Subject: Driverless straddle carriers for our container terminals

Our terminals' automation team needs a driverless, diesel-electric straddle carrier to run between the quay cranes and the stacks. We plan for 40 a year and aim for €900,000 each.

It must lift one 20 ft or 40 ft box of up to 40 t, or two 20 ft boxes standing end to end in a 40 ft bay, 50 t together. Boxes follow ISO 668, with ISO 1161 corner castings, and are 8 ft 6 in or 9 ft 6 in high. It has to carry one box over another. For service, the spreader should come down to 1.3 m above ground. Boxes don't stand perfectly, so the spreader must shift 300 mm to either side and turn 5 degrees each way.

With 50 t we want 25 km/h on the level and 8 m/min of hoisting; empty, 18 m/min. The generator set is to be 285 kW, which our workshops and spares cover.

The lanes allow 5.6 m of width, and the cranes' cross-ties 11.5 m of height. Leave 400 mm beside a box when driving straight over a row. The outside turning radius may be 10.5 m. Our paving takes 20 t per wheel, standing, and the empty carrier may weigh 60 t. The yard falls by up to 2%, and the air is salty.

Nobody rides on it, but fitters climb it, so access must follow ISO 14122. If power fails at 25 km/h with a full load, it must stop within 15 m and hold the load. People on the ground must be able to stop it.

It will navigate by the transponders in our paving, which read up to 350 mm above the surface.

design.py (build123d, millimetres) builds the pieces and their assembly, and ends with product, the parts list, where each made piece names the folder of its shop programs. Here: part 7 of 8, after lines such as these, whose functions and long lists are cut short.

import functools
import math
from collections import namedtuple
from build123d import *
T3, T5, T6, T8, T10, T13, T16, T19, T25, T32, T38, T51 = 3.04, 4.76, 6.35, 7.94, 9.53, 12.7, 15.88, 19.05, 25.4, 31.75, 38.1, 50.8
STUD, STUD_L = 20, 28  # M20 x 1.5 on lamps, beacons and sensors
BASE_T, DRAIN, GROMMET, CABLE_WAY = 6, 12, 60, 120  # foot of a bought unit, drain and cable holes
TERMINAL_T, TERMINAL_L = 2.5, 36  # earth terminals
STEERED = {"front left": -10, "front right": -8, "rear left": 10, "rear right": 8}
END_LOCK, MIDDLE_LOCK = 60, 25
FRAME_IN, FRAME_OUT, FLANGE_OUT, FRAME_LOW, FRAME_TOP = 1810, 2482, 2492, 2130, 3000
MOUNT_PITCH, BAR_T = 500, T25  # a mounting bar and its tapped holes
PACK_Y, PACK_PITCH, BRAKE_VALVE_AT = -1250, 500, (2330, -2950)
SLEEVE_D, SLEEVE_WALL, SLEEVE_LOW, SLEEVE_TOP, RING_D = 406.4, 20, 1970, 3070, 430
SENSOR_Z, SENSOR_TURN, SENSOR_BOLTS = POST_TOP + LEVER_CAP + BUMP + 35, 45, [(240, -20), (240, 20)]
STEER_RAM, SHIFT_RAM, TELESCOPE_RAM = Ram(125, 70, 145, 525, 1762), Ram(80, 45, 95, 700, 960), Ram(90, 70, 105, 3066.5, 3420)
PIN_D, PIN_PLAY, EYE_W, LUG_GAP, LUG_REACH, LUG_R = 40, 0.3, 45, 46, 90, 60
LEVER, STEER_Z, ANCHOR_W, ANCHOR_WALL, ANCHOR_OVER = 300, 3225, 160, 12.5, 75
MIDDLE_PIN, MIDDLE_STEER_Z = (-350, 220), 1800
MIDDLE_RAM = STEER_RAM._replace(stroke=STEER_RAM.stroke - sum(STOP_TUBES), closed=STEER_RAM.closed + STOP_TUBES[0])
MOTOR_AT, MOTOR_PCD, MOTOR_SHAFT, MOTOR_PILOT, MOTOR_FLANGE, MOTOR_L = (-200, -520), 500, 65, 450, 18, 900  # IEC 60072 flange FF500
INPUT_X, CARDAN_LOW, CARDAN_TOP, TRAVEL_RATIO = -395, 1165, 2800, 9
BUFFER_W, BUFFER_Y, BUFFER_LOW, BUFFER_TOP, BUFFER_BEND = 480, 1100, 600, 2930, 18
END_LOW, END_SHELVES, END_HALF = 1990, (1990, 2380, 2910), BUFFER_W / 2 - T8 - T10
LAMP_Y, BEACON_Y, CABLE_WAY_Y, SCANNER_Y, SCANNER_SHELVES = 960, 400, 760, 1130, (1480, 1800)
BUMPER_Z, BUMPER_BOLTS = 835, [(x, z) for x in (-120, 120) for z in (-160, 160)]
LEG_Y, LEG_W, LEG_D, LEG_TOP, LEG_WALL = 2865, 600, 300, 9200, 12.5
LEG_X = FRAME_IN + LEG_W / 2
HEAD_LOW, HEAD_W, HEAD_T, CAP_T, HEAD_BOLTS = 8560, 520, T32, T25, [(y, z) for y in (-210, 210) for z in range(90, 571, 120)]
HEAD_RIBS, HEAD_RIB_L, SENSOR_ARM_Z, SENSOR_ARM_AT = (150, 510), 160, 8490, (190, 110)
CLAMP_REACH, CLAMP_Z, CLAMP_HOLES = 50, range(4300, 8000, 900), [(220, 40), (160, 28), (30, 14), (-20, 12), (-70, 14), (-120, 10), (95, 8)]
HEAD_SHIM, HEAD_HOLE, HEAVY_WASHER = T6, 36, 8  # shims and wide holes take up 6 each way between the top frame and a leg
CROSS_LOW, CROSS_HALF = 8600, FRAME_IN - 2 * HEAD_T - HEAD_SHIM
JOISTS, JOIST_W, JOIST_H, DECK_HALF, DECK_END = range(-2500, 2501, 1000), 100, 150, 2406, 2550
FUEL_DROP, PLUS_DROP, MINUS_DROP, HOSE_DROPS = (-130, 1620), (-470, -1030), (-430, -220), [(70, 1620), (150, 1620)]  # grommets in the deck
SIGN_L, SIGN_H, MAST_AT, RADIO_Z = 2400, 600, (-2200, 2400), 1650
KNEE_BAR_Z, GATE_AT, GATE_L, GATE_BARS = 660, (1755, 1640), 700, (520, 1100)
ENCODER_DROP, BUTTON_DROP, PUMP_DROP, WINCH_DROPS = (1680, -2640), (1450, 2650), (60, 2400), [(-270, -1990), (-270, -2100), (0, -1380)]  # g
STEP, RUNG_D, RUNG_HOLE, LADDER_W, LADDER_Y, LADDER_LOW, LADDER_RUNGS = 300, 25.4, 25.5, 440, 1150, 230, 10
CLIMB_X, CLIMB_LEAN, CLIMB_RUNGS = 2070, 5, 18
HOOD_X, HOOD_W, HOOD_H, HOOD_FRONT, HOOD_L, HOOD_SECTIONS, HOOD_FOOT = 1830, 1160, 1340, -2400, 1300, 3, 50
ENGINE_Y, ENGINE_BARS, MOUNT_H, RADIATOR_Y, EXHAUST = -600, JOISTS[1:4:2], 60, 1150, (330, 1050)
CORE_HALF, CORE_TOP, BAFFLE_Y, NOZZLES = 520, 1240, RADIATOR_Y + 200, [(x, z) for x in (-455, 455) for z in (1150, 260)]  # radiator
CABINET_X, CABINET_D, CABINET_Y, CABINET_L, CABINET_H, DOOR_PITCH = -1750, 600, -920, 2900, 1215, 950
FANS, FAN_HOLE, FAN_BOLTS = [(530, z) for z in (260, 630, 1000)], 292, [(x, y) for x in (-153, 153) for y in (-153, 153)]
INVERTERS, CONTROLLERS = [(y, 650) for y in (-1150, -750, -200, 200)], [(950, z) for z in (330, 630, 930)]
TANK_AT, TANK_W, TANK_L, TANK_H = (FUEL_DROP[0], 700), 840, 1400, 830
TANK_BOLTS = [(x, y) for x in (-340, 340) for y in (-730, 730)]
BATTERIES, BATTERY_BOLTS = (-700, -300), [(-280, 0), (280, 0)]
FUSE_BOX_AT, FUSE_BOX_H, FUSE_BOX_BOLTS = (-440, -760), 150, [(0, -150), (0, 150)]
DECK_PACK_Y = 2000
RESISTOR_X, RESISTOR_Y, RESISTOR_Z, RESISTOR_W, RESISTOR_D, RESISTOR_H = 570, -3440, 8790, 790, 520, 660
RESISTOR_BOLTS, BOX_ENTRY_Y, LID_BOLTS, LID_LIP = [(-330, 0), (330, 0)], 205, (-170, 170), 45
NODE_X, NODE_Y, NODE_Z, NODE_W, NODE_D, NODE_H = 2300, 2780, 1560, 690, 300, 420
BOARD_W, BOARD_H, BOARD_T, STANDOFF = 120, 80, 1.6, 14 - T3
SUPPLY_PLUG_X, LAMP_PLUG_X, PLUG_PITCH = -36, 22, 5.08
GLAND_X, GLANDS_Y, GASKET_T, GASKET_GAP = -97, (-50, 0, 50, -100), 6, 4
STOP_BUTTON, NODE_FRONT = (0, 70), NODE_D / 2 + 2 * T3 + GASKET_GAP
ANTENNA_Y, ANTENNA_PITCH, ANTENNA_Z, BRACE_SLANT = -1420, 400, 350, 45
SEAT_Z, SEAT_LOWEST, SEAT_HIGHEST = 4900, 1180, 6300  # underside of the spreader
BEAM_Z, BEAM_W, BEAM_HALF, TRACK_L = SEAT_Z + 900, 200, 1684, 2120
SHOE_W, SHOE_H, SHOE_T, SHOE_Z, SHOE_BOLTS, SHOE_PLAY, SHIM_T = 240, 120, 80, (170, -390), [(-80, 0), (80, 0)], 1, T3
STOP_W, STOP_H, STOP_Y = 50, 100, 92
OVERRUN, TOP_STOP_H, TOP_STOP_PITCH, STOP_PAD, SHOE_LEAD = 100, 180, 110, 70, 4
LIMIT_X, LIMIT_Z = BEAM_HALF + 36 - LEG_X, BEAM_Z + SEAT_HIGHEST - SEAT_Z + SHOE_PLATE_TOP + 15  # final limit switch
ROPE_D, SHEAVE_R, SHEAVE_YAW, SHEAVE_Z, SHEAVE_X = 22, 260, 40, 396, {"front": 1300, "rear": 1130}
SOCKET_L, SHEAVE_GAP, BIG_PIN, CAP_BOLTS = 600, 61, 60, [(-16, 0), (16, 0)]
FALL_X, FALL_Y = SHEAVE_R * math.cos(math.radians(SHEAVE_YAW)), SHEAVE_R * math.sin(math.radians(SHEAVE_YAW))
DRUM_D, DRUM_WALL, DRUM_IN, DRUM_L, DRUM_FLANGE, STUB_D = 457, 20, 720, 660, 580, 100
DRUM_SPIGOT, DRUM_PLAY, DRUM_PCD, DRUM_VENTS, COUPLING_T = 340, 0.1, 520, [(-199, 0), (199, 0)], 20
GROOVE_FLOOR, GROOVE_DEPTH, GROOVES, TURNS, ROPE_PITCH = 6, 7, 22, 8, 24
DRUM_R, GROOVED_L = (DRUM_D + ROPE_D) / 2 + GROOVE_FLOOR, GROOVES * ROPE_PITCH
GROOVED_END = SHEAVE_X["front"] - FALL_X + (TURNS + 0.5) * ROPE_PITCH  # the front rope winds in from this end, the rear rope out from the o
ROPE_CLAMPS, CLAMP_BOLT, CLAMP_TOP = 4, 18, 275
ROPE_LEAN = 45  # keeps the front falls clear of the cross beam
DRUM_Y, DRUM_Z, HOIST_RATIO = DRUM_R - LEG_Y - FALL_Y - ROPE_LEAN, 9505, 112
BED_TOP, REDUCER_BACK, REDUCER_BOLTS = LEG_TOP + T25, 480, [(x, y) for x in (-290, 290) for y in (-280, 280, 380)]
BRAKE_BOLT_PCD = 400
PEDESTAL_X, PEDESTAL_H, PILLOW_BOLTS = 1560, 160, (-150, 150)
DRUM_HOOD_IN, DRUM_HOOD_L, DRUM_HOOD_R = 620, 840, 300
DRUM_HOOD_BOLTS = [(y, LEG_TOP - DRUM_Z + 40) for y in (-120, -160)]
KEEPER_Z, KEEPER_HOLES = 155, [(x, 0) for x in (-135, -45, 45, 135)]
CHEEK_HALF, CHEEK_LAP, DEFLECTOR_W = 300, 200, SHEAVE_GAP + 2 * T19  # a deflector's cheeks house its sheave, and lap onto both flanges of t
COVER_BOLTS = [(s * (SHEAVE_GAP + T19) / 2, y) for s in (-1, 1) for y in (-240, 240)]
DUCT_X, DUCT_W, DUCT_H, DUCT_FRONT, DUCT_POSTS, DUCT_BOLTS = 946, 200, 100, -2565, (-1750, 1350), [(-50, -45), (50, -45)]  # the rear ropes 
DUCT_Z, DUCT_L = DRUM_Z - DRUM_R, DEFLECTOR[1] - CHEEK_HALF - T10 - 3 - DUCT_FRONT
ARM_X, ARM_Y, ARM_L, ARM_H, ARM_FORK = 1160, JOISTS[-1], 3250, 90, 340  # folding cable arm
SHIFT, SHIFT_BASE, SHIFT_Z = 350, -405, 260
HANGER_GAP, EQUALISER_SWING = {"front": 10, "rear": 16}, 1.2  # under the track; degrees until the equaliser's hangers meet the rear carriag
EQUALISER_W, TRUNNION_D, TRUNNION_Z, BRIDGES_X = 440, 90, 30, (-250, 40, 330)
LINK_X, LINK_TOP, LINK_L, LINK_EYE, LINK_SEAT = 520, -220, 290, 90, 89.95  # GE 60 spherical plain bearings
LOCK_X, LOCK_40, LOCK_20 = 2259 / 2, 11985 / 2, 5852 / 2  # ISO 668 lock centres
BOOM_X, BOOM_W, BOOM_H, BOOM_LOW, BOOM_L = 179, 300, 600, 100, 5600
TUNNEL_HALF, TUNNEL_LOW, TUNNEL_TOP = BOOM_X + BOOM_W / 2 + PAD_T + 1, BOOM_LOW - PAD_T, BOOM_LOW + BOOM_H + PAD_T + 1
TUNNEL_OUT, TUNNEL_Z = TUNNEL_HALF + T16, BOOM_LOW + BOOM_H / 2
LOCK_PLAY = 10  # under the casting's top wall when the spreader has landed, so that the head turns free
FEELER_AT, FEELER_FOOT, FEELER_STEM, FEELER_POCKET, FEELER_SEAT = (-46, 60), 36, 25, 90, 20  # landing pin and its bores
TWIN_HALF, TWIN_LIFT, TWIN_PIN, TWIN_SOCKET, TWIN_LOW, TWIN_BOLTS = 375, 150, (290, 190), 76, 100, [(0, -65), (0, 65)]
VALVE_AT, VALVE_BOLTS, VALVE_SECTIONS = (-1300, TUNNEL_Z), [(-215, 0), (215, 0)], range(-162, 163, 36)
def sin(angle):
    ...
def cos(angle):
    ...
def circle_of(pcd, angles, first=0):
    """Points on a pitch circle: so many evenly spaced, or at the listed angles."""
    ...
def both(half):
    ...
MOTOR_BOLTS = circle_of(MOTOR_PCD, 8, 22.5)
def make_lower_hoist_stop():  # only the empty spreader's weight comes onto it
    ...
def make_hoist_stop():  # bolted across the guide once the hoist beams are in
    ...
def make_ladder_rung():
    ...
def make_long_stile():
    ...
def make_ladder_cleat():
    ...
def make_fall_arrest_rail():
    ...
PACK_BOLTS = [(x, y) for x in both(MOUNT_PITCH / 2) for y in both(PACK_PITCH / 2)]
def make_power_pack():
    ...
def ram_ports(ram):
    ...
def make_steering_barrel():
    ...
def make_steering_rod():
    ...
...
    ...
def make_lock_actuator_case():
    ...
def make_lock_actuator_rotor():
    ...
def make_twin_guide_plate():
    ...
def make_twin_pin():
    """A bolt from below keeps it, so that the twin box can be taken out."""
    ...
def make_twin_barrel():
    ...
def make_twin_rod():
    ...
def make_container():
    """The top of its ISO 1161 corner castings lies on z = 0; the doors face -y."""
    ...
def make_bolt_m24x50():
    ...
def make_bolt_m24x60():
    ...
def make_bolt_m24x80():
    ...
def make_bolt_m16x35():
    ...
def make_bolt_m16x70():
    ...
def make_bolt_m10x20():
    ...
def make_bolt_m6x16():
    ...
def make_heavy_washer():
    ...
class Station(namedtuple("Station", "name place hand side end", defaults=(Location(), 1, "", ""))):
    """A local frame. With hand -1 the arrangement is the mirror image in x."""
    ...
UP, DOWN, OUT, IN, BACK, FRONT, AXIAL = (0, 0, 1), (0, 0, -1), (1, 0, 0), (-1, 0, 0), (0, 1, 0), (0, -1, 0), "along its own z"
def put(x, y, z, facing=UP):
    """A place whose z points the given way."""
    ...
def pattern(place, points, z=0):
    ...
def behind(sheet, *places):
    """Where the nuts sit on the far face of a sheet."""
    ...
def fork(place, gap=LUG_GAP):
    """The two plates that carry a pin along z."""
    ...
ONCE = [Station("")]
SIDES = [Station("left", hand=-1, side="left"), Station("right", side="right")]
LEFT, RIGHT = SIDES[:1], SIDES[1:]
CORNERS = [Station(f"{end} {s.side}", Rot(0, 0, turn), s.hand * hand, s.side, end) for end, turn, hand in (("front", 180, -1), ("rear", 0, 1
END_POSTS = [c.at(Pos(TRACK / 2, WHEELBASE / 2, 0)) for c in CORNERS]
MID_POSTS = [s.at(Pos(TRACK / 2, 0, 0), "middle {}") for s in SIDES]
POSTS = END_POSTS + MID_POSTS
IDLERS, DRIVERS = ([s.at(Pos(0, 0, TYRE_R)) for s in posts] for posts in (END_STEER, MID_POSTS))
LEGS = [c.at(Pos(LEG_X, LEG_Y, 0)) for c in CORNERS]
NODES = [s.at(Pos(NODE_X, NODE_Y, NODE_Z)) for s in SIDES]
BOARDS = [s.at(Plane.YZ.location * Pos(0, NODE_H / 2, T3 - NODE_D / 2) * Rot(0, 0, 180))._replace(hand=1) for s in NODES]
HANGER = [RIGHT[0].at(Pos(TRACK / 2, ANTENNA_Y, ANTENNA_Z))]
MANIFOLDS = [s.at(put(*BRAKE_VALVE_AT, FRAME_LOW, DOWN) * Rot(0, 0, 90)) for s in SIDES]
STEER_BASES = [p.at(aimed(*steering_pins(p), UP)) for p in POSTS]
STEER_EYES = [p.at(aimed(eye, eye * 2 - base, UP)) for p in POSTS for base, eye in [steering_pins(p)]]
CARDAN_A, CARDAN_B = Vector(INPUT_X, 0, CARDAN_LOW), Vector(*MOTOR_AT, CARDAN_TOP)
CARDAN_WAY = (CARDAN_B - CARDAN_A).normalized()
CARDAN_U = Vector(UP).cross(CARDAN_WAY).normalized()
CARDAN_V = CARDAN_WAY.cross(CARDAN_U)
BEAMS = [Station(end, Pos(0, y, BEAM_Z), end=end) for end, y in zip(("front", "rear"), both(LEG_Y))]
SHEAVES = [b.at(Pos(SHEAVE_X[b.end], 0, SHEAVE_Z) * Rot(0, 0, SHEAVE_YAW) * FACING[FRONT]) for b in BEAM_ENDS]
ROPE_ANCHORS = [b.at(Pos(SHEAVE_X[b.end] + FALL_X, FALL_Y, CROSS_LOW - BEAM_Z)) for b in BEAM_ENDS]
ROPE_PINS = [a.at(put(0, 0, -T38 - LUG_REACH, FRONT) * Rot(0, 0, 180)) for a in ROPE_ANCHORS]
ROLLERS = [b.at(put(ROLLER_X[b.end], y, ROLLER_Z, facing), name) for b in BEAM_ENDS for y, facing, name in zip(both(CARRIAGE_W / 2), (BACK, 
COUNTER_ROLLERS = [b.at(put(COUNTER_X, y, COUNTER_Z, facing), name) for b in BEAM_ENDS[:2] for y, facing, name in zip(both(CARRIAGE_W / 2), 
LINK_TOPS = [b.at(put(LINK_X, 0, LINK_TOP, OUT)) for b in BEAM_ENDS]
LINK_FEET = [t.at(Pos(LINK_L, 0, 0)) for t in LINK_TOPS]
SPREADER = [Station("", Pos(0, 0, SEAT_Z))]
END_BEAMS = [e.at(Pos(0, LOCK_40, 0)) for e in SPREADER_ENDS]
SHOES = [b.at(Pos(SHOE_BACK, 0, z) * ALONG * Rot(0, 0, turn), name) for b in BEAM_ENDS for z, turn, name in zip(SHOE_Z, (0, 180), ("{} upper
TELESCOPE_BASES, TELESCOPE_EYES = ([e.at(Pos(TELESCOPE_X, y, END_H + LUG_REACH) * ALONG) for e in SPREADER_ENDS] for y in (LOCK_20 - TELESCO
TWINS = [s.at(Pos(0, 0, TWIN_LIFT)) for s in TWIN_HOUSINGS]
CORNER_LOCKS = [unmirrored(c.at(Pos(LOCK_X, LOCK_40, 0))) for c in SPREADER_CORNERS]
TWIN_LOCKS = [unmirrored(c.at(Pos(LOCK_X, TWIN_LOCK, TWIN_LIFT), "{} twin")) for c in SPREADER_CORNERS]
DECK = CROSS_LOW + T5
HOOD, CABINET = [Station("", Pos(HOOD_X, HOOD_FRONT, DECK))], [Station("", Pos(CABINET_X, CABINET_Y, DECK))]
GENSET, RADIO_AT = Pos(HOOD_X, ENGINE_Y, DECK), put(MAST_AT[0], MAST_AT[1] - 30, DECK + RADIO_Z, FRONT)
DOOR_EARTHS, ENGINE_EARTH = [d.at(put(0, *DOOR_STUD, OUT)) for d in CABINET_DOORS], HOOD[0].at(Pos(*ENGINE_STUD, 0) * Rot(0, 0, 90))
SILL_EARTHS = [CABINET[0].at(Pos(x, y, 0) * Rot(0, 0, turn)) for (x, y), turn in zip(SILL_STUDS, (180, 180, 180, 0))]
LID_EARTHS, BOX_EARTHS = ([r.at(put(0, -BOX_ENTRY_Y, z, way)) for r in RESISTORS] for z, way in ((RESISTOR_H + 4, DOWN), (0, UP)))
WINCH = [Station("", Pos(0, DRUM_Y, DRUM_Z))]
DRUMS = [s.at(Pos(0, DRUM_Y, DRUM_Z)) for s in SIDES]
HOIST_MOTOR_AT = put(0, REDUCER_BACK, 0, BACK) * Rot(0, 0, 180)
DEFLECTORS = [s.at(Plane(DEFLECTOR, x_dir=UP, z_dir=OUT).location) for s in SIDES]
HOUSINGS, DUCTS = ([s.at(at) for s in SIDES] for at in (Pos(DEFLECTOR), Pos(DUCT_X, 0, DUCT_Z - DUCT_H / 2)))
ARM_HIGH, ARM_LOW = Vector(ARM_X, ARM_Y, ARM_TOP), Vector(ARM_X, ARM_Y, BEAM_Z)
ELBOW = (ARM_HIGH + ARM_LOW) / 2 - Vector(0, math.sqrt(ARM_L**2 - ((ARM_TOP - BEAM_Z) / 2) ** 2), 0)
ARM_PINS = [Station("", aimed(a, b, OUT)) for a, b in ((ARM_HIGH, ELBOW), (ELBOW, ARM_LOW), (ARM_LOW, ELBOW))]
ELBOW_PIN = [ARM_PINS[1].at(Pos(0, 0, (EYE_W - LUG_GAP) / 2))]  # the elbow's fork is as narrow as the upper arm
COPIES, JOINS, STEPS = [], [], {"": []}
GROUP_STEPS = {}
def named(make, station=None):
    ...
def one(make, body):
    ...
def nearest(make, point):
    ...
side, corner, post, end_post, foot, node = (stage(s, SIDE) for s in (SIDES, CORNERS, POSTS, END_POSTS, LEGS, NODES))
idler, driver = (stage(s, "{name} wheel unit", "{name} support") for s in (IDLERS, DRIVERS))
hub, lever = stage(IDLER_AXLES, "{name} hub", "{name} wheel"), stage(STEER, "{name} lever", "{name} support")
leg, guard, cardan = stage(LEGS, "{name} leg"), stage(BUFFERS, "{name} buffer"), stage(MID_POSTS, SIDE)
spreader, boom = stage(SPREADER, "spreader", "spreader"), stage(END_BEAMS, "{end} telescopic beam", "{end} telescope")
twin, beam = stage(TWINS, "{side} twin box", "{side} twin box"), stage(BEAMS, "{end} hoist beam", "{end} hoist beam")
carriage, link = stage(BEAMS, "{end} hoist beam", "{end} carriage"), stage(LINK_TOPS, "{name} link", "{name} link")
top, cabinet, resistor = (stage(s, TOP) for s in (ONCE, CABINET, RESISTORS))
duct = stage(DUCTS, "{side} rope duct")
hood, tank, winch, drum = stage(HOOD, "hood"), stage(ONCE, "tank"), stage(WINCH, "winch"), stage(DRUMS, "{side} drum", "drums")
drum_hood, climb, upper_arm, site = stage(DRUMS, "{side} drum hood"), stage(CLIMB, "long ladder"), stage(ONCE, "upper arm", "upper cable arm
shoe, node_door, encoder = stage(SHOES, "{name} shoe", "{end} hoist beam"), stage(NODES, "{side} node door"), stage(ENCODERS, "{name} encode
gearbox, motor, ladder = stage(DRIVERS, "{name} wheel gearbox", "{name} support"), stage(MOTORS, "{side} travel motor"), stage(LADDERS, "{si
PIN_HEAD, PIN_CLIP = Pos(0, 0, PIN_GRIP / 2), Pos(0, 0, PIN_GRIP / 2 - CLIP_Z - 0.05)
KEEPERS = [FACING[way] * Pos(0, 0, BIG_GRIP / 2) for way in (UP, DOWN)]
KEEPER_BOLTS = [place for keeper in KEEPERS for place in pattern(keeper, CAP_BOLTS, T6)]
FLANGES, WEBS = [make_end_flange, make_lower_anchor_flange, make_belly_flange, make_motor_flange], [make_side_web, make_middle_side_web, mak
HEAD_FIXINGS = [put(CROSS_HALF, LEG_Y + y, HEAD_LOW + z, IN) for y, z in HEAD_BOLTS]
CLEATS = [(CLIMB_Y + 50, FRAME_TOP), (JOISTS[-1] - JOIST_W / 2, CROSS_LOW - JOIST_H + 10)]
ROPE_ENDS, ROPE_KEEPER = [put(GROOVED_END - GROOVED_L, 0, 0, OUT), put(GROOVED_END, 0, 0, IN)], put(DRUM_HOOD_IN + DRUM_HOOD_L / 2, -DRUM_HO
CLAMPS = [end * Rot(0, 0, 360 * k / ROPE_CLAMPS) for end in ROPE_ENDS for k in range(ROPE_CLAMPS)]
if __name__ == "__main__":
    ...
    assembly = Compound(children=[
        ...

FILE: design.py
        *tank(make_tank_base, Pos(*TANK_AT, DECK)),  # Tank base
        *tank(make_tank_shell, Pos(*TANK_AT, DECK + T5), weld=[make_tank_base]),  # Tank shell
        *tank(make_tank_end, *[Pos(*TANK_AT, DECK + T5) * Pos(0, y, 0) for y in both((TANK_L - T5) / 2)], weld=[make_tank_base, make_tank_shell]),  # Tank end
        *tank(make_tank_neck, Pos(*TANK_AT, DECK + T5 + TANK_H), weld=[make_tank_shell]),  # Tank neck
        *tank(make_tank_head, Pos(*TANK_AT, DECK + T5 + TANK_H + T19)),  # Tank head
        *top(make_starter_battery, *[Pos(0, y, DECK) for y in BATTERIES]),  # Starter battery
        *top(make_battery_fuse_box, Pos(*FUSE_BOX_AT, DECK)),  # Battery fuse box
        *top(make_bolt_m10x20, *[Pos(x, y, DECK + (T5 if k < len(TANK_BOLTS) else BASE_T)) for k, (x, y) in enumerate(FLOOR_FIXINGS)], way=AXIAL),  # Bolt M10x20, thread lock
        *top(make_power_pack, Pos(0, DECK_PACK_Y, DECK + BAR_T) * Rot(0, 0, 180)),  # Power pack
        *top(make_bolt_m16x35, *pattern(Pos(0, DECK_PACK_Y, DECK + BAR_T), PACK_BOLTS, 16), way=AXIAL),  # Bolt M16x35, thread lock
        # Winch
        *winch(make_hoist_reducer_case),  # Hoist reducer case
        *winch(make_hoist_reducer_output, on="drums", also=make_hoist_reducer_case),  # Hoist reducer output
        *winch(make_hoist_reducer_input, on="hoist rotor", also=make_hoist_reducer_case),  # Hoist reducer input
        *winch(make_hoist_motor_stator, HOIST_MOTOR_AT, way=BACK),  # Hoist motor stator
        *winch(make_hoist_motor_rotor, HOIST_MOTOR_AT, on="hoist rotor", also=make_hoist_motor_stator, press=[make_hoist_reducer_input]),  # Hoist motor rotor
        *winch(make_hoist_brake_body, HOIST_MOTOR_AT * Pos(0, 0, MOTOR_L), way=BACK),  # Hoist brake body
        *winch(make_hoist_brake_disc, HOIST_MOTOR_AT * Pos(0, 0, MOTOR_L), on="hoist rotor", also=make_hoist_brake_body, press=[make_hoist_motor_rotor]),  # Hoist brake disc
        *winch(make_bolt_m16x35, *pattern(HOIST_MOTOR_AT, MOTOR_BOLTS, MOTOR_FLANGE), *pattern(HOIST_MOTOR_AT, circle_of(BRAKE_BOLT_PCD, 4, 45), MOTOR_L + 16), way=AXIAL, then=lambda p: (45, (-400, 0, 0)) if p.X < -200 else (1200,)),  # Bolt M16x35, thread lock
        *winch(make_coupling_hub, put(DRUM_IN - T32, 0, 0, OUT), at=DRUMS, on="drums", way=OUT, press=[make_hoist_reducer_output]),  # Coupling hub
        *winch(make_coupling_sleeve, put(DRUM_IN - T32, 0, 0, OUT), at=DRUMS, on="drums", also=make_coupling_hub),  # Coupling sleeve
        *drum(make_drum_barrel, put(DRUM_IN, 0, 0, OUT)),  # Drum barrel
        *drum(make_grooved_sleeve, ROPE_ENDS[0], way=OUT, weld=[make_drum_barrel]),  # Grooved sleeve
        *drum(make_drum_drive_flange, put(DRUM_IN, 0, 0, OUT), way=IN, weld=[make_drum_barrel]),  # Drum drive flange
        *drum(make_drum_end_flange, put(DRUM_IN + DRUM_L, 0, 0, OUT), way=OUT, weld=[make_drum_barrel]),  # Drum end flange
        *drum(make_drum_journal, put(DRUM_IN + DRUM_L, 0, 0, OUT), way=OUT, weld=[make_drum_end_flange]),  # Drum journal
        *drum(make_rope_winding, *ROPE_ENDS, step={"in_place": "wound"}, linked=[make_grooved_sleeve]),  # Rope winding
        *drum(make_rope_clamp, *CLAMPS, way=[tuple(Plane(at).x_dir) for at in CLAMPS]),  # Rope clamp
        *drum(make_bolt_m16x70, *[at * put(CLAMP_TOP, 0, -CLAMP_BOLT, OUT) for at in CLAMPS], way=AXIAL),  # Bolt M16x70, thread lock
        *drum(make_drum_bearing_ring, put(PEDESTAL_X, 0, 0, OUT), way=OUT, press=[make_drum_journal]),  # Drum bearing ring
        *drum(make_drum_bearing_housing, Pos(PEDESTAL_X, 0, 0), on="frame", also=make_drum_bearing_ring),  # Drum bearing housing
        *winch(make_bolt_m24x50, *pattern(put(DRUM_IN - T32 - COUPLING_T, 0, 0, IN), DRUM_BOLTS), at=DRUMS, on="drums", way=AXIAL, then=lambda p: (60, (0, 4 * p.Y, 4 * p.Z))),  # Bolt M24x50, thread lock
        *top(make_bolt_m24x50, *pattern(Pos(), REDUCER_BOLTS, BED_TOP - DRUM_Z + 26), at=WINCH, way=AXIAL),  # Bolt M24x50, thread lock
        *top(make_bolt_m24x60, *[Pos(x, y, 32 - PILLOW_H) for x in both(PEDESTAL_X) for y in PILLOW_BOLTS], at=WINCH, way=AXIAL),  # Bolt M24x60, thread lock
        *duct(make_rope_duct, put(0, DUCT_FRONT + DUCT_L / 2, DUCT_H / 2, BACK)),  # Rope duct
        *duct(make_duct_lug, *[Pos(0, y, 0) for y in DUCT_POSTS], way=DOWN, weld=[make_rope_duct]),  # Duct lug
        *top(make_bolt_m10x20, *[put(x, y - T10, z, FRONT) for y in DUCT_POSTS for x, z in DUCT_BOLTS], at=DUCTS, way=AXIAL, then=lambda p: (40, (-200 - p.X, 0, 0), (0, 0, 900))),  # Bolt M10x20, thread lock
        *drum_hood(make_drum_hood, Pos(DRUM_HOOD_IN, 0, 0)),  # Drum hood
        *drum_hood(make_drum_hood_end, Pos(DRUM_HOOD_IN, 0, 0), Pos(DRUM_HOOD_IN + DRUM_HOOD_L - T10, 0, 0), way=[IN, OUT], weld=[make_drum_hood]),  # Drum hood end
        *drum_hood(make_rope_keeper, ROPE_KEEPER, way=DOWN),  # Rope keeper
        *drum_hood(make_pad_insert, *pattern(ROPE_KEEPER, KEEPER_HOLES), way=FRONT, bench=[make_rope_keeper]),  # Pad insert
        *drum_hood(make_bolt_m10x20, *behind(T3, *pattern(ROPE_KEEPER, KEEPER_HOLES)), way=AXIAL),  # Bolt M10x20, thread lock
        *top(make_bolt_m10x20, *[put(DRUM_HOOD_IN + x, y, z, way) for x, way in ((0, IN), (DRUM_HOOD_L, OUT)) for y, z in DRUM_HOOD_BOLTS], at=DRUMS, way=AXIAL, then=(24, (0, -140, 0), (0, 0, 700))),  # Bolt M10x20, thread lock
        *top(make_sheave_bearing, at=DEFLECTORS, way=OUT),  # Sheave bearing
        *top(make_sheave, at=DEFLECTORS, on="{side} deflector", also=make_sheave_bearing),  # Sheave
        *top(make_load_pin, at=DEFLECTORS),  # Load pin
        *top(make_pin_keeper, *KEEPERS, at=DEFLECTORS, way=AXIAL),  # Pin keeper
        *top(make_bolt_m10x20, *KEEPER_BOLTS, at=DEFLECTORS, way=AXIAL),  # Bolt M10x20, thread lock
        *top(make_deflector_cover, Pos(0, 0, CHEEK_HALF), at=HOUSINGS),  # Deflector cover
        *top(make_bolt_m6x16, *pattern(Pos(), COVER_BOLTS, CHEEK_HALF + T5), at=HOUSINGS, way=AXIAL),  # Bolt M6x16, thread lock
        *top(make_rope_socket, Pos(0, 0, -T38 - LUG_REACH), at=ROPE_ANCHORS, on="{name} rope end", way=DOWN),  # Rope socket
        *top(make_cylinder_pin, PIN_HEAD, at=ROPE_PINS),  # Cylinder pin
        *top(make_pin_shim, PIN_CLIP, at=ROPE_PINS, way=DOWN),  # Pin shim
        *top(make_circlip, PIN_CLIP, at=ROPE_PINS, way=DOWN),  # Circlip
        # Erection
        *site(make_head_shim, Pos(CROSS_HALF + HEAD_T, LEG_Y, HEAD_LOW), at=CORNERS),  # Head shim
        *site(make_heavy_washer, *HEAD_FIXINGS, at=CORNERS, way=AXIAL),  # Heavy washer
        *site(make_bolt_m24x80, *[at * Pos(0, 0, HEAVY_WASHER) for at in HEAD_FIXINGS], at=CORNERS, way=AXIAL),  # Bolt M24x80, thread lock
        *climb(make_long_stile, *[Pos(x, 0, 0) for x in both(LADDER_W / 2 - 5)]),  # Long stile
        *climb(make_ladder_rung, *[put(0, 0, STEP * (k + 1.5), OUT) for k in range(CLIMB_RUNGS)], way=AXIAL, weld=[make_long_stile]),  # Ladder rung
        *climb(make_fall_arrest_rail, Pos(0, -RUNG_D / 2, STEP * 1.5 - 50), way=FRONT, weld=[make_ladder_rung]),  # Fall arrest rail
        *site(make_ladder_cleat, *[Pos(CLIMB_X + x, y, z) for y, z in CLEATS for x in both(LADDER_W / 2 - 20 - T10 / 2)], way=FRONT, then=lambda p: (110, (800, 0, 0)) if p.Z < FRAME_TOP + STEP else (250, (0, 0, -JOIST_H), (800, 0, 0)), weld=[make_long_stile, *FLANGES, make_deck_joist]),  # Ladder cleat
        *upper_arm(make_upper_cable_arm, at=ARM_PINS[:1]),  # Upper cable arm
        *upper_arm(make_elbow_plate, *fork(Pos(ARM_L, 0, 0) * Rot(0, 0, -90), EYE_W), at=ARM_PINS[:1], way=[DOWN, UP], weld=[make_upper_cable_arm]),  # Elbow plate
        *site(make_cylinder_pin, PIN_HEAD, at=ARM_PINS[:1]),  # Cylinder pin
        *site(make_pin_shim, PIN_CLIP, at=ARM_PINS[:1], way=DOWN),  # Pin shim
        *site(make_circlip, PIN_CLIP, at=ARM_PINS[:1], way=DOWN),  # Circlip
        *site(make_lower_cable_arm, ARM_PINS[1].place, on="lower cable arm", step={"path": [list((ELBOW - ARM_LOW) / 10), [0, 0, -200]]}),  # Lower cable arm
        *site(make_cylinder_pin, PIN_HEAD, at=ELBOW_PIN, on="upper cable arm"),  # Cylinder pin
        *site(make_elbow_shim, PIN_CLIP, at=ELBOW_PIN, on="upper cable arm", way=DOWN),  # Elbow shim
        *site(make_circlip, PIN_CLIP, at=ELBOW_PIN, on="upper cable arm", way=DOWN),  # Circlip
        *site(make_cylinder_pin, PIN_HEAD, at=ARM_PINS[2:], on="rear hoist beam"),  # Cylinder pin
        *site(make_pin_shim, PIN_CLIP, at=ARM_PINS[2:], on="rear hoist beam", way=DOWN),  # Pin shim
        *site(make_circlip, PIN_CLIP, at=ARM_PINS[2:], on="rear hoist beam", way=DOWN),  # Circlip
        *site(make_container, Pos(0, 0, SEAT_Z - LOCK_PLAY), on="container", way=DOWN),  # Container
    ])

    for at in END_POSTS:  # each lever is lowered onto its post, then swung onto the rod's eye
        GROUP_STEPS[at.say("{name} lever")]["turn"] = {"at": at.point(0, 0, 0), "axis": UP, "angle": -45 * at.hand}
    for at in SHOES:
        step = GROUP_STEPS[at.say("{name} shoe")]
        step["path"] = [[(SHOE_H + 30) * v for v in step.pop("from")], at.way(0, 0, -SHOE_T), at.way(400, 0, 0)]
    # ------------------------------------------------------------ Axes
    joints, loops, couples, stops, drives, springs = [], [], [], [], [], []
    HERE = (0, 0, 0)

    def joint(station, name, kind, on, moves, axis, at=HERE, **more):
        joints.append({"name": station.say(name), "type": kind, "on": station.say(on), "moves": station.say(moves), "at": station.point(*at), "axis": station.way(*axis), **more})

    def loop(station, first, second, axis, at=HERE, **more):
        loops.append({"between": [station.say(first), station.say(second)], "at": station.point(*at), "axis": station.way(*axis), **more})

    def pair(station, first, second, at=HERE):
        return [nearest(make, station.point(*at)) for make in (first, second)]

    def drive(name, by, rated, peak, speed, brake=True):
        drives.append({"joint": name, "by": by, "rated": rated, "peak": peak, "speed": speed, "brake": brake})

    # Steering: 147 kN on a lever of 300, whose arm is 127 at full lock
    for post_at, base, eye, axle in zip(POSTS, STEER_BASES, STEER_EYES, IDLERS + DRIVERS):
        lock, posed = END_LOCK if post_at in END_POSTS else MIDDLE_LOCK, STEERED.get(post_at.name, 0)
        ram, barrel, rod = (STEER_RAM, make_steering_barrel, make_steering_rod) if post_at in END_POSTS else (MIDDLE_RAM, make_middle_steering_barrel, make_middle_steering_rod)
        out = math.dist(base.point(*HERE), eye.point(*HERE)) - ram.closed
        cylinder = [one(barrel, base.say("{name} barrel")), one(rod, base.say("{name} rod"))]
        joint(post_at, "{name} steer", "hinge", "frame", "{name} support", UP, (0, 0, SLEEVE_LOW), range=[-lock - posed, lock - posed])
        joint(base, "{name} cylinder pivot", "hinge", "frame", "{name} barrel", UP)
        joint(base, "{name} cylinder", "slide", "{name} barrel", "{name} rod", OUT, range=[-out, ram.stroke - out])
        loop(eye, "{name} rod", "{name} support", UP)
        stops += [{"joint": base.say("{name} cylinder"), "at": at, "between": cylinder} for at in joints[-1]["range"]]
        joint(axle, "{name} wheel", "hinge", "{name} support", "{name} wheel", OUT if axle.side == "right" else IN)
        drive(base.say("{name} steer"), cylinder, 18600, 44000, 15)

    # Travel: 2200 N m x 9; 30 km/h at 924 rpm of the cardan shaft
    for at in MID_POSTS:
        joint(at, "{side} pinion", "hinge", "{name} support", "{side} pinion", UP, CARDAN_A)
        joint(at, "{side} lower cross", "hinge", "{side} pinion", "{side} lower cross", CARDAN_U, CARDAN_A)
        joint(at, "{side} cardan spline", "hinge", "{side} lower cross", "{side} cardan spline", CARDAN_V, CARDAN_A)
        joint(at, "{side} cardan slide", "slide", "{side} cardan spline", "{side} cardan tube", CARDAN_WAY, CARDAN_A, range=[-60, 70])
        joint(at, "{side} upper cross", "hinge", "{side} cardan tube", "{side} upper cross", CARDAN_V, CARDAN_B)
        joint(at, "{side} travel rotor", "hinge", "frame", "{side} travel rotor", UP, CARDAN_B)
        for trunnion in both(53):
            loop(at, "{side} upper cross", "{side} travel rotor", CARDAN_U, CARDAN_B + CARDAN_U * trunnion)
        couples.append({"follows": at.say("{side} pinion"), "drive": at.say("{name} wheel"), "ratio": TRAVEL_RATIO * at.hand, "between": pair(at, make_wheel_gearbox_input, make_wheel_gearbox_hub), "unit": True})
        drive(at.say("{name} wheel"), pair(at, make_travel_motor_stator, make_travel_motor_rotor), 18800, 37000, 616)

    # Hoist: 850 N m x 112 on drums of 491, two falls at each corner; the speed listed is that without load, and 150 mm/s with it
    LIFT = [SEAT_LOWEST - SEAT_Z, SEAT_HIGHEST + OVERRUN - SEAT_Z]
    for at, name in zip(BEAMS, ("hoist", "rear hoist")):
        joint(at, name, "slide", "frame", "{end} hoist beam", UP, range=LIFT)
        for travel, z, striker, stop in zip(LIFT, SHOE_Z[::-1], (make_guide_shoe, make_shoe_plate), (make_lower_hoist_stop, make_hoist_stop)):
            stops.append({"joint": name, "at": travel, "between": [nearest(striker, at.point(BEAM_HALF, 0, z)), nearest(stop, at.point(FRAME_IN, STOP_Y, 0))]})
    joint(WINCH[0], "drums", "hinge", "frame", "drums", IN)
    joint(WINCH[0], "hoist rotor", "hinge", "frame", "hoist rotor", BACK)
    couples += [
        {"follows": "drums", "drive": "hoist", "ratio": math.degrees(2 / DRUM_R), "cable": True},
        {"follows": "rear hoist", "drive": "drums", "ratio": math.radians(DRUM_R / 2), "cable": True},
        {"follows": "hoist rotor", "drive": "drums", "ratio": HOIST_RATIO, "between": pair(WINCH[0], make_hoist_reducer_input, make_hoist_reducer_output), "unit": True},
    ]
    drive("hoist", pair(WINCH[0], make_hoist_motor_stator, make_hoist_motor_rotor), 720000, 830000, 333)
    for stations, name, carrier in ((SHEAVES, "{name} sheave", "{end} hoist beam"), (DEFLECTORS, "{side} deflector", "frame")):
        for at in stations:
            joint(at, name, "hinge", carrier, name, UP)
    for at in ROPE_PINS:
        joint(at, "{name} rope end", "hinge", "frame", "{name} rope end", UP, range=[-3, 3], holds_by="load")  # it lines up with its rope
    joint(ARM_PINS[0], "cable arm shoulder", "hinge", "frame", "upper cable arm", UP)
    joint(ARM_PINS[1], "cable arm elbow", "hinge", "upper cable arm", "lower cable arm", UP)
    loop(ARM_PINS[2], "lower cable arm", "rear hoist beam", UP)

    GATE_PAIR = [*named(make_gate_post), *named(make_gate_leaf)]
    joint(ONCE[0], "gate", "hinge", "frame", "gate", UP, (*GATE_AT, DECK + GATE_BARS[0]), range=[0, 90], holds_by=GATE_PAIR)
    stops += [{"joint": "gate", "at": at, "between": GATE_PAIR} for at in (0, 90)]

    # Side shift: the carriages move together to shift the spreader, and against each other to slew it
    for at in BEAMS:
        joint(at, "{end} shift", "slide", "{end} hoist beam", "{end} carriage", OUT, range=[-SHIFT, SHIFT])
        stops += [{"joint": at.say("{end} shift"), "at": travel, "between": pair(at, make_shift_barrel, make_shift_rod)} for travel in both(SHIFT)]
        drive(at.say("{end} shift"), pair(at, make_shift_rod, make_shift_barrel), 50000, 61000, 100)
    for at in ROLLERS + COUNTER_ROLLERS:
        joint(at, "{name} roller", "hinge", "{end} carriage", "{name} roller", UP)
    joint(BEAMS[1], "equaliser", "hinge", "rear carriage", "equaliser", BACK, (0, 0, TRUNNION_Z), range=list(both(EQUALISER_SWING)))
    stops += [{"joint": "equaliser", "at": -s * EQUALISER_SWING, "between": pair(BEAMS[1], make_equaliser_hanger, make_rear_carriage_plate, (s * LINK_X, 0, 0))} for s in (-1, 1)]
    for at in LINK_TOPS:
        joint(at, "{name} link", "ball", "{hanger}", "{name} link", UP, range={"tilt": [-5, 5], "lean": [-5, 5], "turn": [-20, 20]})
    joint(LINK_FEET[0], "spreader hang", "ball", "{name} link", "spreader", UP, range={"tilt": [-5, 5], "lean": [-5, 5], "turn": [-20, 20]})
    for at in LINK_FEET[1:]:
        loop(at, "{name} link", "spreader", UP, type="ball")
    # The spreader swings onto its buffers when the carrier brakes or turns
    bends = [[c.name, nearest(make_spreader_web, c.low)] for c in COPIES if c.make is make_side_buffer and c.body == c.station.say("{hanger}")]
    bends += [[c.name, nearest(make_front_carriage_plate if c.station.end == "front" else make_equaliser_plate, c.low)] for c in COPIES if c.make is make_sway_buffer]

    # Spreader
    UNLOCK = {at.say("{name} lock"): 90 for at in CORNER_LOCKS}
    LANDED = {at.say("{name} landing pin"): LOCK_PLAY for at in CORNER_LOCKS}
    for at, base in zip(END_BEAMS, TELESCOPE_BASES):
        cylinder = [named(make_telescope_barrel, base)[0], one(make_telescope_rod, at.say("{end} telescope"))]
        joint(at, "{end} telescope", "slide", "spreader", "{end} telescope", BACK, (BOOM_X, 0, TUNNEL_Z), range=[LOCK_20 - LOCK_40, 0])
        stops += [{"joint": at.say("{end} telescope"), "at": travel, "between": cylinder} for travel in (LOCK_20 - LOCK_40, 0)]
        drive(at.say("{end} telescope"), cylinder, 22000, 25000, 120)
    for at in TWINS:
        joint(at, "{side} twin box", "slide", "spreader", "{side} twin box", UP, range=[-TWIN_LIFT, 0])
        stops += [{"joint": at.say("{side} twin box"), "at": -TWIN_LIFT, "between": pair(at, make_twin_pin, make_twin_guide_plate)}, {"joint": at.say("{side} twin box"), "at": 0, "between": pair(at, make_twin_rod, make_twin_barrel)}]
        drive(at.say("{side} twin box"), pair(at, make_twin_barrel, make_twin_rod), 17000, 22000, 75)
    for stations, carrier, turn in ((CORNER_LOCKS, "{end} telescope", [0, 90]), (TWIN_LOCKS, "{side} twin box", [-90, 0])):
        for at in stations:
            pin, seat = at.say("{name} landing pin"), (*FEELER_AT, FEELER_SEAT)
            joint(at, pin, "slide", carrier, pin, UP, seat, range=[0, LOCK_PLAY], holds_by="load")
            stops.append({"joint": pin, "at": 0, "between": pair(at, make_blocking_collar, make_lock_block, seat)})
            springs.append({"copy": nearest(make_landing_spring, at.point(*seat)), "from": [pin, at.point(*seat)], "to": [at.say(carrier), at.point(*FEELER_AT, FEELER_POCKET)]})
            joint(at, "{name} lock", "hinge", carrier, "{name} lock", UP, range=turn, after={pin: LOCK_PLAY})
            drive(at.say("{name} lock"), pair(at, make_lock_actuator_case, make_lock_actuator_rotor), 200, 250, 60, brake=False)
    joint(SPREADER[0], "load", "slide", "spreader", "container", DOWN, range=[-LOCK_PLAY, 2300], loose=True, after={**LANDED, **UNLOCK})

    # ------------------------------------------------------------ Ropes, cables and hoses
    cables = []

    def cable(at, d, *route, finish="black rubber"):
        """The route's corners (x, y, z) or (x, y, z, bend radius); a station or a body's name holds for the corners after it."""
        body, corners, through = "frame", [], []
        for item in route:
            if isinstance(item, Station):
                at = item
            elif isinstance(item, str):
                body = at.say(item)
            else:
                corners.append((body, Vector(at.point(*item[:3])), item[3] if len(item) > 3 else 4 * d))
        runs = [b[1] - a[1] for a, b in zip(corners, corners[1:])]
        for k, ((body, point, radius), before, after) in enumerate(zip(corners, runs[:1] + runs, runs + runs[-1:])):
            a, b, half = before.normalized(), after.normalized(), before.get_angle(after) / 2
            reach = min(radius * sin(half) / cos(half), before.length / (1 + (k > 1)), after.length / (1 + (k < len(runs) - 1)))
            crown = [(point + (b - a).normalized() * reach * (1 - cos(half)) / sin(half), (a + b).normalized())] if reach > 200 else []
            for there, way in ((point - a * reach, a), *crown, (point + b * reach, b)):
                if not through or math.dist(there, through[-1][1]) > 2:
                    through.append([body, [round(v, 1) for v in there], [round(v, 4) for v in way]])
        cables.append({"d": d, "finish": finish, "through": through})

    SITE, UNDER_DECK, UNDER_FRAME, CLAMP_Y = ONCE[0], CROSS_LOW - JOIST_H - 24, FRAME_LOW - 14, LEG_Y - LEG_D / 2 - CLAMP_REACH
    UNIT_LOW, SAFETY_LOW, BANK_Z = DECK + 300, DECK + 250, FRAME_TOP + BAR_T + 540

    # Hoist ropes: from the drum round the hoist beam's sheave and up to a socket
    for winding, sheave, anchor, deflector in zip(DRUMS * 2, SHEAVES, ROPE_ANCHORS, [None, None, *DEFLECTORS]):
        if deflector:
            x = GROOVED_END - GROOVED_L + (TURNS + 0.5) * ROPE_PITCH
            lead = [(x, -20, -DRUM_R), "frame", (x, 40, -DRUM_R), deflector, (SHEAVE_R, -SHEAVE_R, 0, SHEAVE_R)]
        else:
            x = SHEAVE_X["front"] - FALL_X
            lead = [(x, -DRUM_R, 20), "frame", (x, -DRUM_R, -40), (x, ROPE_LEAN / 4 - DRUM_R, CROSS_LOW - DRUM_Z)]
        cable(winding, ROPE_D, "drums", *lead, sheave, "{end} hoist beam", *[(u, -SHEAVE_R, 0, SHEAVE_R) for u in both(SHEAVE_R)], anchor, "frame", (0, 0, -T38 - LUG_REACH - SOCKET_L), finish="blackened steel")

    # Deck
    cable(SITE, 45, (1480, -1700, 9270), (1480, -2150, 9270), (1480, -2150, 8400), (-1400, -2150, 8400), (-1400, -2150, UNIT_LOW))  # generator
    cable(SITE, 40, (-1350, -1750, UNIT_LOW), (-1350, -1750, UNDER_DECK), (*WINCH_DROPS[0], UNDER_DECK), (*WINCH_DROPS[0], DRUM_Z - 130))  # hoist motor
    cable(SITE, 12, (-1300, -1700, UNIT_LOW), (-1320, -1700, UNDER_DECK), (*WINCH_DROPS[2], UNDER_DECK), (*WINCH_DROPS[2], DRUM_Z - 178))  # hoist brake
    cable(SITE, 10, (-1400, -1800, UNIT_LOW), (-1400, -1800, 8380), (*WINCH_DROPS[1], 8380), (*WINCH_DROPS[1], DRUM_Z - 130))  # hoist encoder
    for x, y in zip(both(RESISTOR_X), (-2220, -2080)):  # braking resistors; their fans and thermal switches
        for d, lane, z in ((30, -7, 250), (8, 15, 400)):
            cable(SITE, d, (lane * 2 - 1320, y, UNIT_LOW), (lane * 2 - 1320, y, UNDER_DECK), (x + lane, y - 120, UNDER_DECK), (x + lane, RESISTOR_Y + BOX_ENTRY_Y, UNDER_DECK),
                  (x + lane, RESISTOR_Y + BOX_ENTRY_Y, RESISTOR_Z + z - 50), (x + lane, RESISTOR_Y + 160, RESISTOR_Z + z))
    cable(SITE, 20, (-1300, -2020, UNIT_LOW), (-1300, -2020, 8500), (1410, -2130, 8500), (1410, -2130, 8720), (1410, 950, 8720), (1410, 950, 9345), (HOOD_X - 120, 950, 9345))  # radiator fan
    # Coolant from the head and back to the block, charge air from the turbocharger and back to the intake; each hose is clamped at both ends
    ENGINE, RADIATOR = Station("", GENSET * Pos(0, 0, GENSET_LIFT)), Station("", Pos(HOOD_X, RADIATOR_Y, DECK + BAR_T))
    ENGINE_PORTS = [[(-90, 1070, 980), (-90, 1250, 980)], [(-160, 1100, 330), (-160, 1280, 330)], [(EXHAUST[0], -280, 890), (EXHAUST[0], -130, 890), (455, 250, 1090)], [(150, 1100, 600), (150, 1280, 600)]]
    for d, port, (x, z) in zip((60, 60, 76, 76), ENGINE_PORTS, NOZZLES):
        cable(ENGINE, d, *port, RADIATOR, (x, -170, z), (x, 20, z))
    cable(SITE, 25, (-1400, -1960, UNIT_LOW), (-1400, -1960, UNDER_DECK), (-1000, -1700, UNDER_DECK), (-1000, 1650, UNDER_DECK), (*PUMP_DROP, UNDER_DECK), (*PUMP_DROP, 9140), (60, 2280, 9140))  # spreader's pump
    for d, lane in ((16, -9), (12, 9)):  # fuel feed and return
        x, y = FUEL_DROP[0] + lane, FUEL_DROP[1]
        cable(SITE, d, (x, TANK_AT[1] + 44, DECK + TANK_H + 60), (x, y, DECK + TANK_H + 60), (x, y, UNDER_DECK), (900 + lane, 300, UNDER_DECK), (900 + lane, -2040 + lane, UNDER_DECK),
              (1640 + lane, -2140 + lane, 8500), (1640 + lane, -2140 + lane, 8780), (1560 + lane, -300 + lane, 8780), (1560 + lane, -300 + lane, 9100), (HOOD_X - 210, -300 + lane, 9100))
    cable(SITE, 16, *[(-210, y, DECK + z) for y, z in ((-620, 245), (-620, 330), (-380, 330), (-380, 245))])  # the two batteries in series
    cable(SITE, 16, *[(x, -780, DECK + z) for x, z in ((-210, 245), (-210, 330), (-380, 330), (-380, FUSE_BOX_H))])  # plus to the fuse box
    STARTER_LEADS = [[(-440, -850, FUSE_BOX_H), (-440, -850, 260)], [(-210, -220, 245), (-210, -220, 330)]]
    SUPPLY_LEADS = [[(-500, -850, FUSE_BOX_H), (-500, -850, 260)], [(-219, -220, 236), (-300, -200, 236)]]
    for k, (x, y) in enumerate((PLUS_DROP, MINUS_DROP)):  # to the starter, and to the charger and the 24 V rail
        to_starter = [(1000 + 30 * k, -1300, UNDER_DECK), (1000 + 30 * k, -2200, UNDER_DECK), (1560 + 40 * k, -2180, 8500), (1560 + 40 * k, -2180, 9360), (1560 + 40 * k, -1700, 9360)]
        to_cabinet = [(-1060 - 20 * k, y - 200, UNDER_DECK), (-1060 - 20 * k, -1920 - 20 * k, UNDER_DECK), (-1300, -1920 - 20 * k, 8500), (-1300, -1920 - 20 * k, UNIT_LOW)]
        for d, lane, lead, run in ((16, -10, STARTER_LEADS[k], to_starter), (12, 10, SUPPLY_LEADS[k], to_cabinet)):
            cable(SITE, d, *[(u, v, DECK + z) for u, v, z in lead], (x, y + lane, DECK + lead[-1][2]), (x, y + lane, UNDER_DECK), *run)

    # Inside the cabinet: DC link, 24 V and buses
    for (a, _), (b, _) in zip(INVERTERS, INVERTERS[1:]):
        for d, x in ((30, 420), (8, 520)):
            cable(CABINET[0], d, (x, a + 40, 1000), (x, a + 40, 1140), (x, b - 40, 1140), (x, b - 40, 1000))
    cable(CABINET[0], 12, (570, -1150, 300), (570, -1150, 80), (570, 800, 80), (570, 800, 250))
    cable(CABINET[0], 8, (550, 365, 815), (550, 715, 815), (550, 715, 680), (550, 750, 680))
    cable(CABINET[0], 8, (400, 365, 340), (400, 750, 340))
    for low, high in ((410, 540), (720, 830)):
        cable(CABINET[0], 10, (550, 950, low), (550, 950, high))
    for k, (y, z) in enumerate(FANS):
        cable(CABINET[0], 8, (420 + 15 * k, 750, 380), (420 + 15 * k, 700, 380), (420 + 15 * k, 700, z), (420 + 15 * k, y, z), (CABINET_D + T5 - 110, y, z))

    # Earth leads, 16 mm2: doors and lids to their boxes, rectifier and generator to the frame
    CRIMP, EARTH = [(TERMINAL_L, 0, 4.5), (TERMINAL_L + 60, 0, 4.5)], "#7fae1e plastic"
    for cover, box in zip(DOOR_EARTHS, SILL_EARTHS):
        cable(cover, 7, *CRIMP, (160, 0, 70), box, *CRIMP[::-1], finish=EARTH)
    for cover, box in zip(LID_EARTHS, BOX_EARTHS):
        cable(cover, 7, *CRIMP, (300, 0, 330), box, *CRIMP[::-1], finish=EARTH)
    cable(SILL_EARTHS[-1], 7, *CRIMP, (TERMINAL_L + 60, 0, UNIT_LOW - DECK), finish=EARTH)
    cable(ENGINE_EARTH, 7, *CRIMP, (140, 0, GENSET_LIFT + 8), (200, 0, GENSET_LIFT + 8), finish=EARTH)

    def from_controller(k):
        """Down from the safety controller's k-th terminal, to below the joists."""
        x, y = -1290 - 25 * (k % 5), 190 - 70 * (k // 5)
        return (x, y, SAFETY_LOW), (x, y, UNDER_DECK)

    terminals = iter(range(25))
    cable(SITE, 8, *from_controller(next(terminals)), (-1400, 2345, UNDER_DECK), (MAST_AT[0], 2345, UNDER_DECK), (MAST_AT[0], 2345, DECK + RADIO_Z - 250), (MAST_AT[0], 2320, DECK + RADIO_Z - 95))  # radio
    cable(SITE, 8, *from_controller(next(terminals)), (-1200, -2260, UNDER_DECK), (1430, -2260, UNDER_DECK), (1430, -2185, 8500), (1430, -2185, 9340), (1445, -1700, 9340))  # engine controller
    cable(SITE, 8, *from_controller(next(terminals)), (-1150, 2400, UNDER_DECK), (BUTTON_DROP[0], 2400, UNDER_DECK), (*BUTTON_DROP, UNDER_DECK), (*BUTTON_DROP, LEG_TOP - 130))  # deck stop button
    cable(SITE, 8, *from_controller(next(terminals)), (-1150, 1600, UNDER_DECK), (1800, 1605, UNDER_DECK), (1800, 1605, DECK + 60), (1730, 1605, DECK + 160), (1730, 1605, DECK + GATE_BARS[1] - 90))  # gate switch
    cable(SITE, 8, *from_controller(next(terminals)), LEGS[2], (-480, -300, UNDER_DECK), (-480, 240, UNDER_DECK), (LIMIT_X, 240, LIMIT_Z), (LIMIT_X, LEG_D / 2 + T13 + 30, LIMIT_Z))  # hoist limit switch
    cable(SITE, 8, *from_controller(next(terminals)), LEGS[0], (-480, -400, UNDER_DECK), (-480, 260, UNDER_DECK), (SENSOR_ARM_AT[0] - 75, 260, SENSOR_ARM_Z - 40))  # load scanner
    for at in CORNERS[:2]:  # beacons: over the leg's head flange and in at its cable hole
        cable(SITE, 14, *from_controller(next(terminals)), at, (880, 420, UNDER_DECK), (880, 3170, UNDER_DECK), (1000, 3170, 8600), (1800, 3170, 8900, 350), (LEG_X + 60, 3170, 8700, 200),
              (LEG_X + 60, 3230, 8560), (LEG_X + 60, 3230, 8400), (LEG_X + 30, 3100, 8380), (LEG_X + 90, LEG_Y, 8380), (LEG_X + 90, LEG_Y, LEG_TOP - STUD_L))
    for at, anchor in zip(CORNERS, ROPE_ANCHORS):  # each rope's load cell
        cable(SITE, 8, *from_controller(next(terminals)), at, (1620, 400, UNDER_DECK), (1620, 2600, UNDER_DECK), anchor, (120, 0, -230), (36, 0, -230))
    for at in SIDES:  # drum encoders
        cable(SITE, 8, *from_controller(next(terminals)), at, (ENCODER_DROP[0], -380, UNDER_DECK), (*ENCODER_DROP, UNDER_DECK), (*ENCODER_DROP, DRUM_Z), (1670, DRUM_Y + 40, DRUM_Z))

    def down_the_leg(k):
        """Along the deck's underside, through the k-th hole of a rear leg's clamps and down the foot."""
        x, y = LEG_X + CLAMP_HOLES[k][0], 1580 + 45 * k
        return (1560 - 45 * k, y - 900, UNDER_DECK), (1560 - 45 * k, 2580 + 12 * k, UNDER_DECK), (x, CLAMP_Y, 8330 - 45 * k), (x, CLAMP_Y, 4200), (x, 2570, 3750), (x, 2400, 3400)

    def through_gland(k, plug_x):
        """From a plug on the node board, up through the k-th gland and back under the side frame."""
        u, out = GLANDS_Y[k], GLAND_X + NODE_D / 2 - T3
        return (plug_x, -BOARD_H / 2, STANDOFF + 8), (plug_x, -90, STANDOFF + 8), (u, -160, out), (u, 14 * k - 346, out), (u, 14 * k - 346, -73 - 15 * k)

    for at, node_at, board_at, middle, inverter_y in zip(SIDES, NODES, BOARDS, MID_POSTS, (-1120, -760)):
        for d, k, y in ((40, 0, 0), (14, 2, -70)):  # travel motor; its encoder, fan and thermistor
            cable(SITE, d, (-1350, inverter_y + y, UNIT_LOW), (-1350, inverter_y + y, UNDER_DECK), at, *down_the_leg(k), (2330 - 95 * k, 2200, 3024), (2330 - 95 * k, 700, 3024), (2010 - 20 * k, 300, 3024), (2010 - 20 * k, 20, 3024),
                  (2010 - 20 * k, -200, 3380 + y), (2340, -200, 3380 + y), (2340, MOTOR_AT[1] + 130, 3380 + y))
        cable(SITE, 28, (-1350, -2000 + 30 * at.hand, UNIT_LOW), (-1350, -2000 + 30 * at.hand, UNDER_DECK), (-1450 + 20 * at.hand, 400, UNDER_DECK), at, *down_the_leg(1), (2230, 2200, 3018), (2230, 850, 3018), (1930, 400, 3018),
              (1780, 100, 3030), (1780, -850, 3030), (1860, PACK_Y - 150 * at.hand, 3400), (1860, PACK_Y - 150 * at.hand, 3720), (1960, PACK_Y - 150 * at.hand, 3720))  # steering pump
        OVER_EDGE = [(2000, 2230, 3060), (1795, 2210, 3060), (1795, 2210, 2080), (2080, 2260, UNDER_FRAME)]
        cable(SITE, 12, *from_controller(next(terminals)), at, *down_the_leg(3), (2090, 2230, 3100), *OVER_EDGE, board_at, *through_gland(0, SUPPLY_PLUG_X)[::-1])
        cable(SITE, 8, *from_controller(next(terminals)), at, *down_the_leg(6), (2120, 2260, 3100), *[(x, y - 60, z) for x, y, z in OVER_EDGE], node_at,
              *[(GLAND_X + x, GLANDS_Y[3], NODE_H + z) for x, z in ((-165, 95), (0, 95), (0, -60))], (0, 0, 290), (0, *STOP_BUTTON), (NODE_FRONT - 47, *STOP_BUTTON))  # stop button
        cable(middle, 8, (0, -29, SENSOR_Z + 25), (0, -140, SENSOR_Z + 25), at, (1790, -200, 3300), (1790, -850, 3300), (1880, PACK_Y + 170 * at.hand, 3690), (2018, PACK_Y + 170 * at.hand, 3690))  # middle encoder to the valve bank
        cable(SITE, 10, *from_controller(next(terminals)), at, *down_the_leg(5), (2080, 2200, 3300), (2080, 2100, 3010), (2080, 400, 3010), middle, (-60, 240, 3010), (-60, 240, SENSOR_Z + 25), (0, 29, SENSOR_Z + 25))  # steering bus

        # A sensor box in each end box serves its lamps, scanners, bumper and steering encoder
        front_post, rear_post = (p for p in END_POSTS if p.side == at.side)

        def into_end_box(end, x):
            return end, (x - 260, -100, UNDER_FRAME), (x - 260, 200, END_LOW - 40), (x, 790, END_LOW - 90), (x, 790, END_LOW + 65), (x, 500, END_LOW + 65)

        BRAKE_LOOP = [(-310, -420, 2090), (-400, -200, 2030), (-400, 450, 2030, 190)]  # the hose bows free beside the spring, with slack for both locks
        BRAKE_HOSE = [(-380, 450, 905, 250), (-380, 205, 750, 150), (-380, 200, 330), (-225, 330, 153), (-225, 227, 105)]
        ALONG_FRAME = [(2030, 2200), (1850, 1900), (1850, -1900), (2030, -2400)]
        cable(SITE, 14, *from_controller(next(terminals)), at, *down_the_leg(4), (2060, 2200, 3100), *[(x, y - 30, z) for x, y, z in OVER_EDGE], *into_end_box(rear_post, -20))
        cable(rear_post, 14, *into_end_box(rear_post, 0)[:0:-1], at, *[(x, y, UNDER_FRAME) for x, y in ALONG_FRAME], *into_end_box(front_post, 0))
        for end, k, x, way in ((rear_post, 2, 8, []), (front_post, 1, -8, ALONG_FRAME)):
            cable(board_at, 12, *through_gland(k, LAMP_PLUG_X + x), at, *[(u + 20, y, UNDER_FRAME) for u, y in way], *into_end_box(end, 20))

        # Hoses from the valve bank to the steering cylinders and the brakes
        def from_bank(k):
            y, z = PACK_Y + at.hand * (100 + 70 * (k % 3)), BANK_Z + 45 - 45 * (k // 3)
            return (1950, y, z), (1795, y, z), (1795, y, 2930 - 30 * k)

        for k, port in enumerate(ram_ports(STEER_RAM)):
            front_base, rear_base, middle_base = (b for b in STEER_BASES if b.side == at.side)
            to_port = [(port, 0, 190), (port, 0, STEER_RAM.tube / 2 + 12)]
            cable(at, 20, *from_bank(k)[:2], front_base, "{name} barrel", (port - 150, 60, 190), *to_port)
            cable(at, 20, *from_bank(2 + k), (1795, 1500 + 600 * k, 2870 - 30 * k), (1795, 1500 + 600 * k, STEER_Z + 190), rear_base, "{name} barrel", (port - 150, 60, 190), *to_port)
            cable(at, 20, *from_bank(4 + k), (1795, 1900 - 570 * k, 2810 - 30 * k), (1795, 1900 - 570 * k, MIDDLE_STEER_Z + 190), middle_base, "{name} barrel", *to_port)
        for k, (end, wheel) in enumerate(zip((front_post, rear_post), (w for w in IDLERS if w.side == at.side))):
            down, to_brake = [*from_bank(6 + k), end, (-471, -1300, 2750 - 30 * k), (-471, -1300, 2060)], [end, *BRAKE_LOOP, wheel, "{name} support", *BRAKE_HOSE]
            if end is front_post:
                manifold = MANIFOLDS[SIDES.index(at)]
                cable(at, 16, *down, manifold, (-380, 0, 100), (-190, 0, 100))
                cable(manifold, 16, (190, 0, 100), (380, 0, 100), *to_brake)
            else:
                cable(at, 16, *down, (-310, -1200, 2090), *to_brake)
        wheel = DRIVERS[SIDES.index(at)]
        cable(at, 16, *from_bank(8), (1795, 450, 2690), (1795, 450, 2050), (1850, 620, 1900), wheel, "{name} support", (-470, 440, 1000), (-400, 356, 700), (-400, 356, 60), (-260, 200, 30))

    for at in END_POSTS:
        low, high = END_SHELVES[0] + 40, END_SHELVES[2] + 45
        cable(at, 8, (45, 500, low), (45, 800, low), (0, LAMP_Y - 18, low))
        cable(at, 8, (-45, 500, low + 50), (-20, 735, low + 50), (-20, 735, END_SHELVES[1] + 45), (0, LAMP_Y - 18, END_SHELVES[1] + 45))
        cable(at, 8, (0, 500, low + 50), (0, 730, low + 50), (0, 730, high), (0, 445, high))
        cable(at, 8, (45, 500, low + 50), (20, 735, low + 50), (20, 735, high), (175, 230, high), (175, 230, SENSOR_Z + 25), (20, 22, SENSOR_Z + 25))
        for x, z, y in ((-30, SCANNER_SHELVES[1] + 45, SCANNER_Y - 65), (30, SCANNER_SHELVES[0] + 45, SCANNER_Y - 65), (10, BUMPER_Z, BUFFER_Y)):
            cable(at, 8, (x, 500, low), (x, 745, low), (x, 745, END_LOW - 120), (x, 975, END_LOW - 145), *[(x, 975, z)] * (z < END_LOW - 200), (x, y, z))
    cable(END_POSTS[1], 8, *into_end_box(END_POSTS[1], -20)[:0:-1], RIGHT[0], (2000, -2400, UNDER_FRAME), HANGER[0], (30, -ANTENNA_PITCH / 2 - 40, UNDER_FRAME - ANTENNA_Z), (30, -ANTENNA_PITCH / 2, 100), (70, 120, 100), (70, 120, -T10))  # transponder reader

    # Pressure, return and control down the folding arm to the spreader; they bow free round the outside of the elbow
    BOW_FROM, BOW_PAST, BOW_OUT, BOW_R = 400, 60, -150, 110
    for k, d in enumerate((25, 25, 16)):
        lane = 80 + 30 * k
        source = [(HOSE_DROPS[k][0], DECK_PACK_Y - 280, 9160), (*HOSE_DROPS[k], 9160), (*HOSE_DROPS[k], UNDER_DECK)] if k < 2 else [*from_controller(next(terminals)), (-1100, 1900, UNDER_DECK)]
        cable(SITE, d, *source, (ARM_X + lane, 1950, UNDER_DECK), (ARM_X + lane, ARM_Y + 150, UNDER_DECK), (ARM_X + lane, ARM_Y + 150, 8180), ARM_PINS[0], "upper cable arm", (500, 0, lane),
              (ARM_L - BOW_FROM, 0, lane), (ARM_L + BOW_PAST, BOW_OUT, lane, BOW_R), ARM_PINS[1], "lower cable arm", (-BOW_PAST, BOW_OUT, lane, BOW_R), (BOW_FROM, 0, lane),
              (ARM_L - 200, 0, lane), SPREADER[0], "rear hoist beam", (ARM_X + lane, ARM_Y, 700), "spreader", (950, 1700, 330 + 30 * k, 300), (520, 1200, 790), (440 - 28 * k, 900, 760),
              (440 - 28 * k, VALVE_AT[0] + 70 * k - 70, 760), (430, VALVE_AT[0] + 70 * k - 70, VALVE_AT[1] + 100))

    # Each line from the spreader's valve bank is a twin hose with the sensor's lead
    HOSE_RUN = TUNNEL_TOP + T16 + T51 + 12

    def from_valves(k):
        y = VALVE_AT[0] + VALVE_SECTIONS[k]
        return (385, y, VALVE_AT[1] + 100), (385, y, HOSE_RUN), (200 - 25 * k, y, HOSE_RUN)
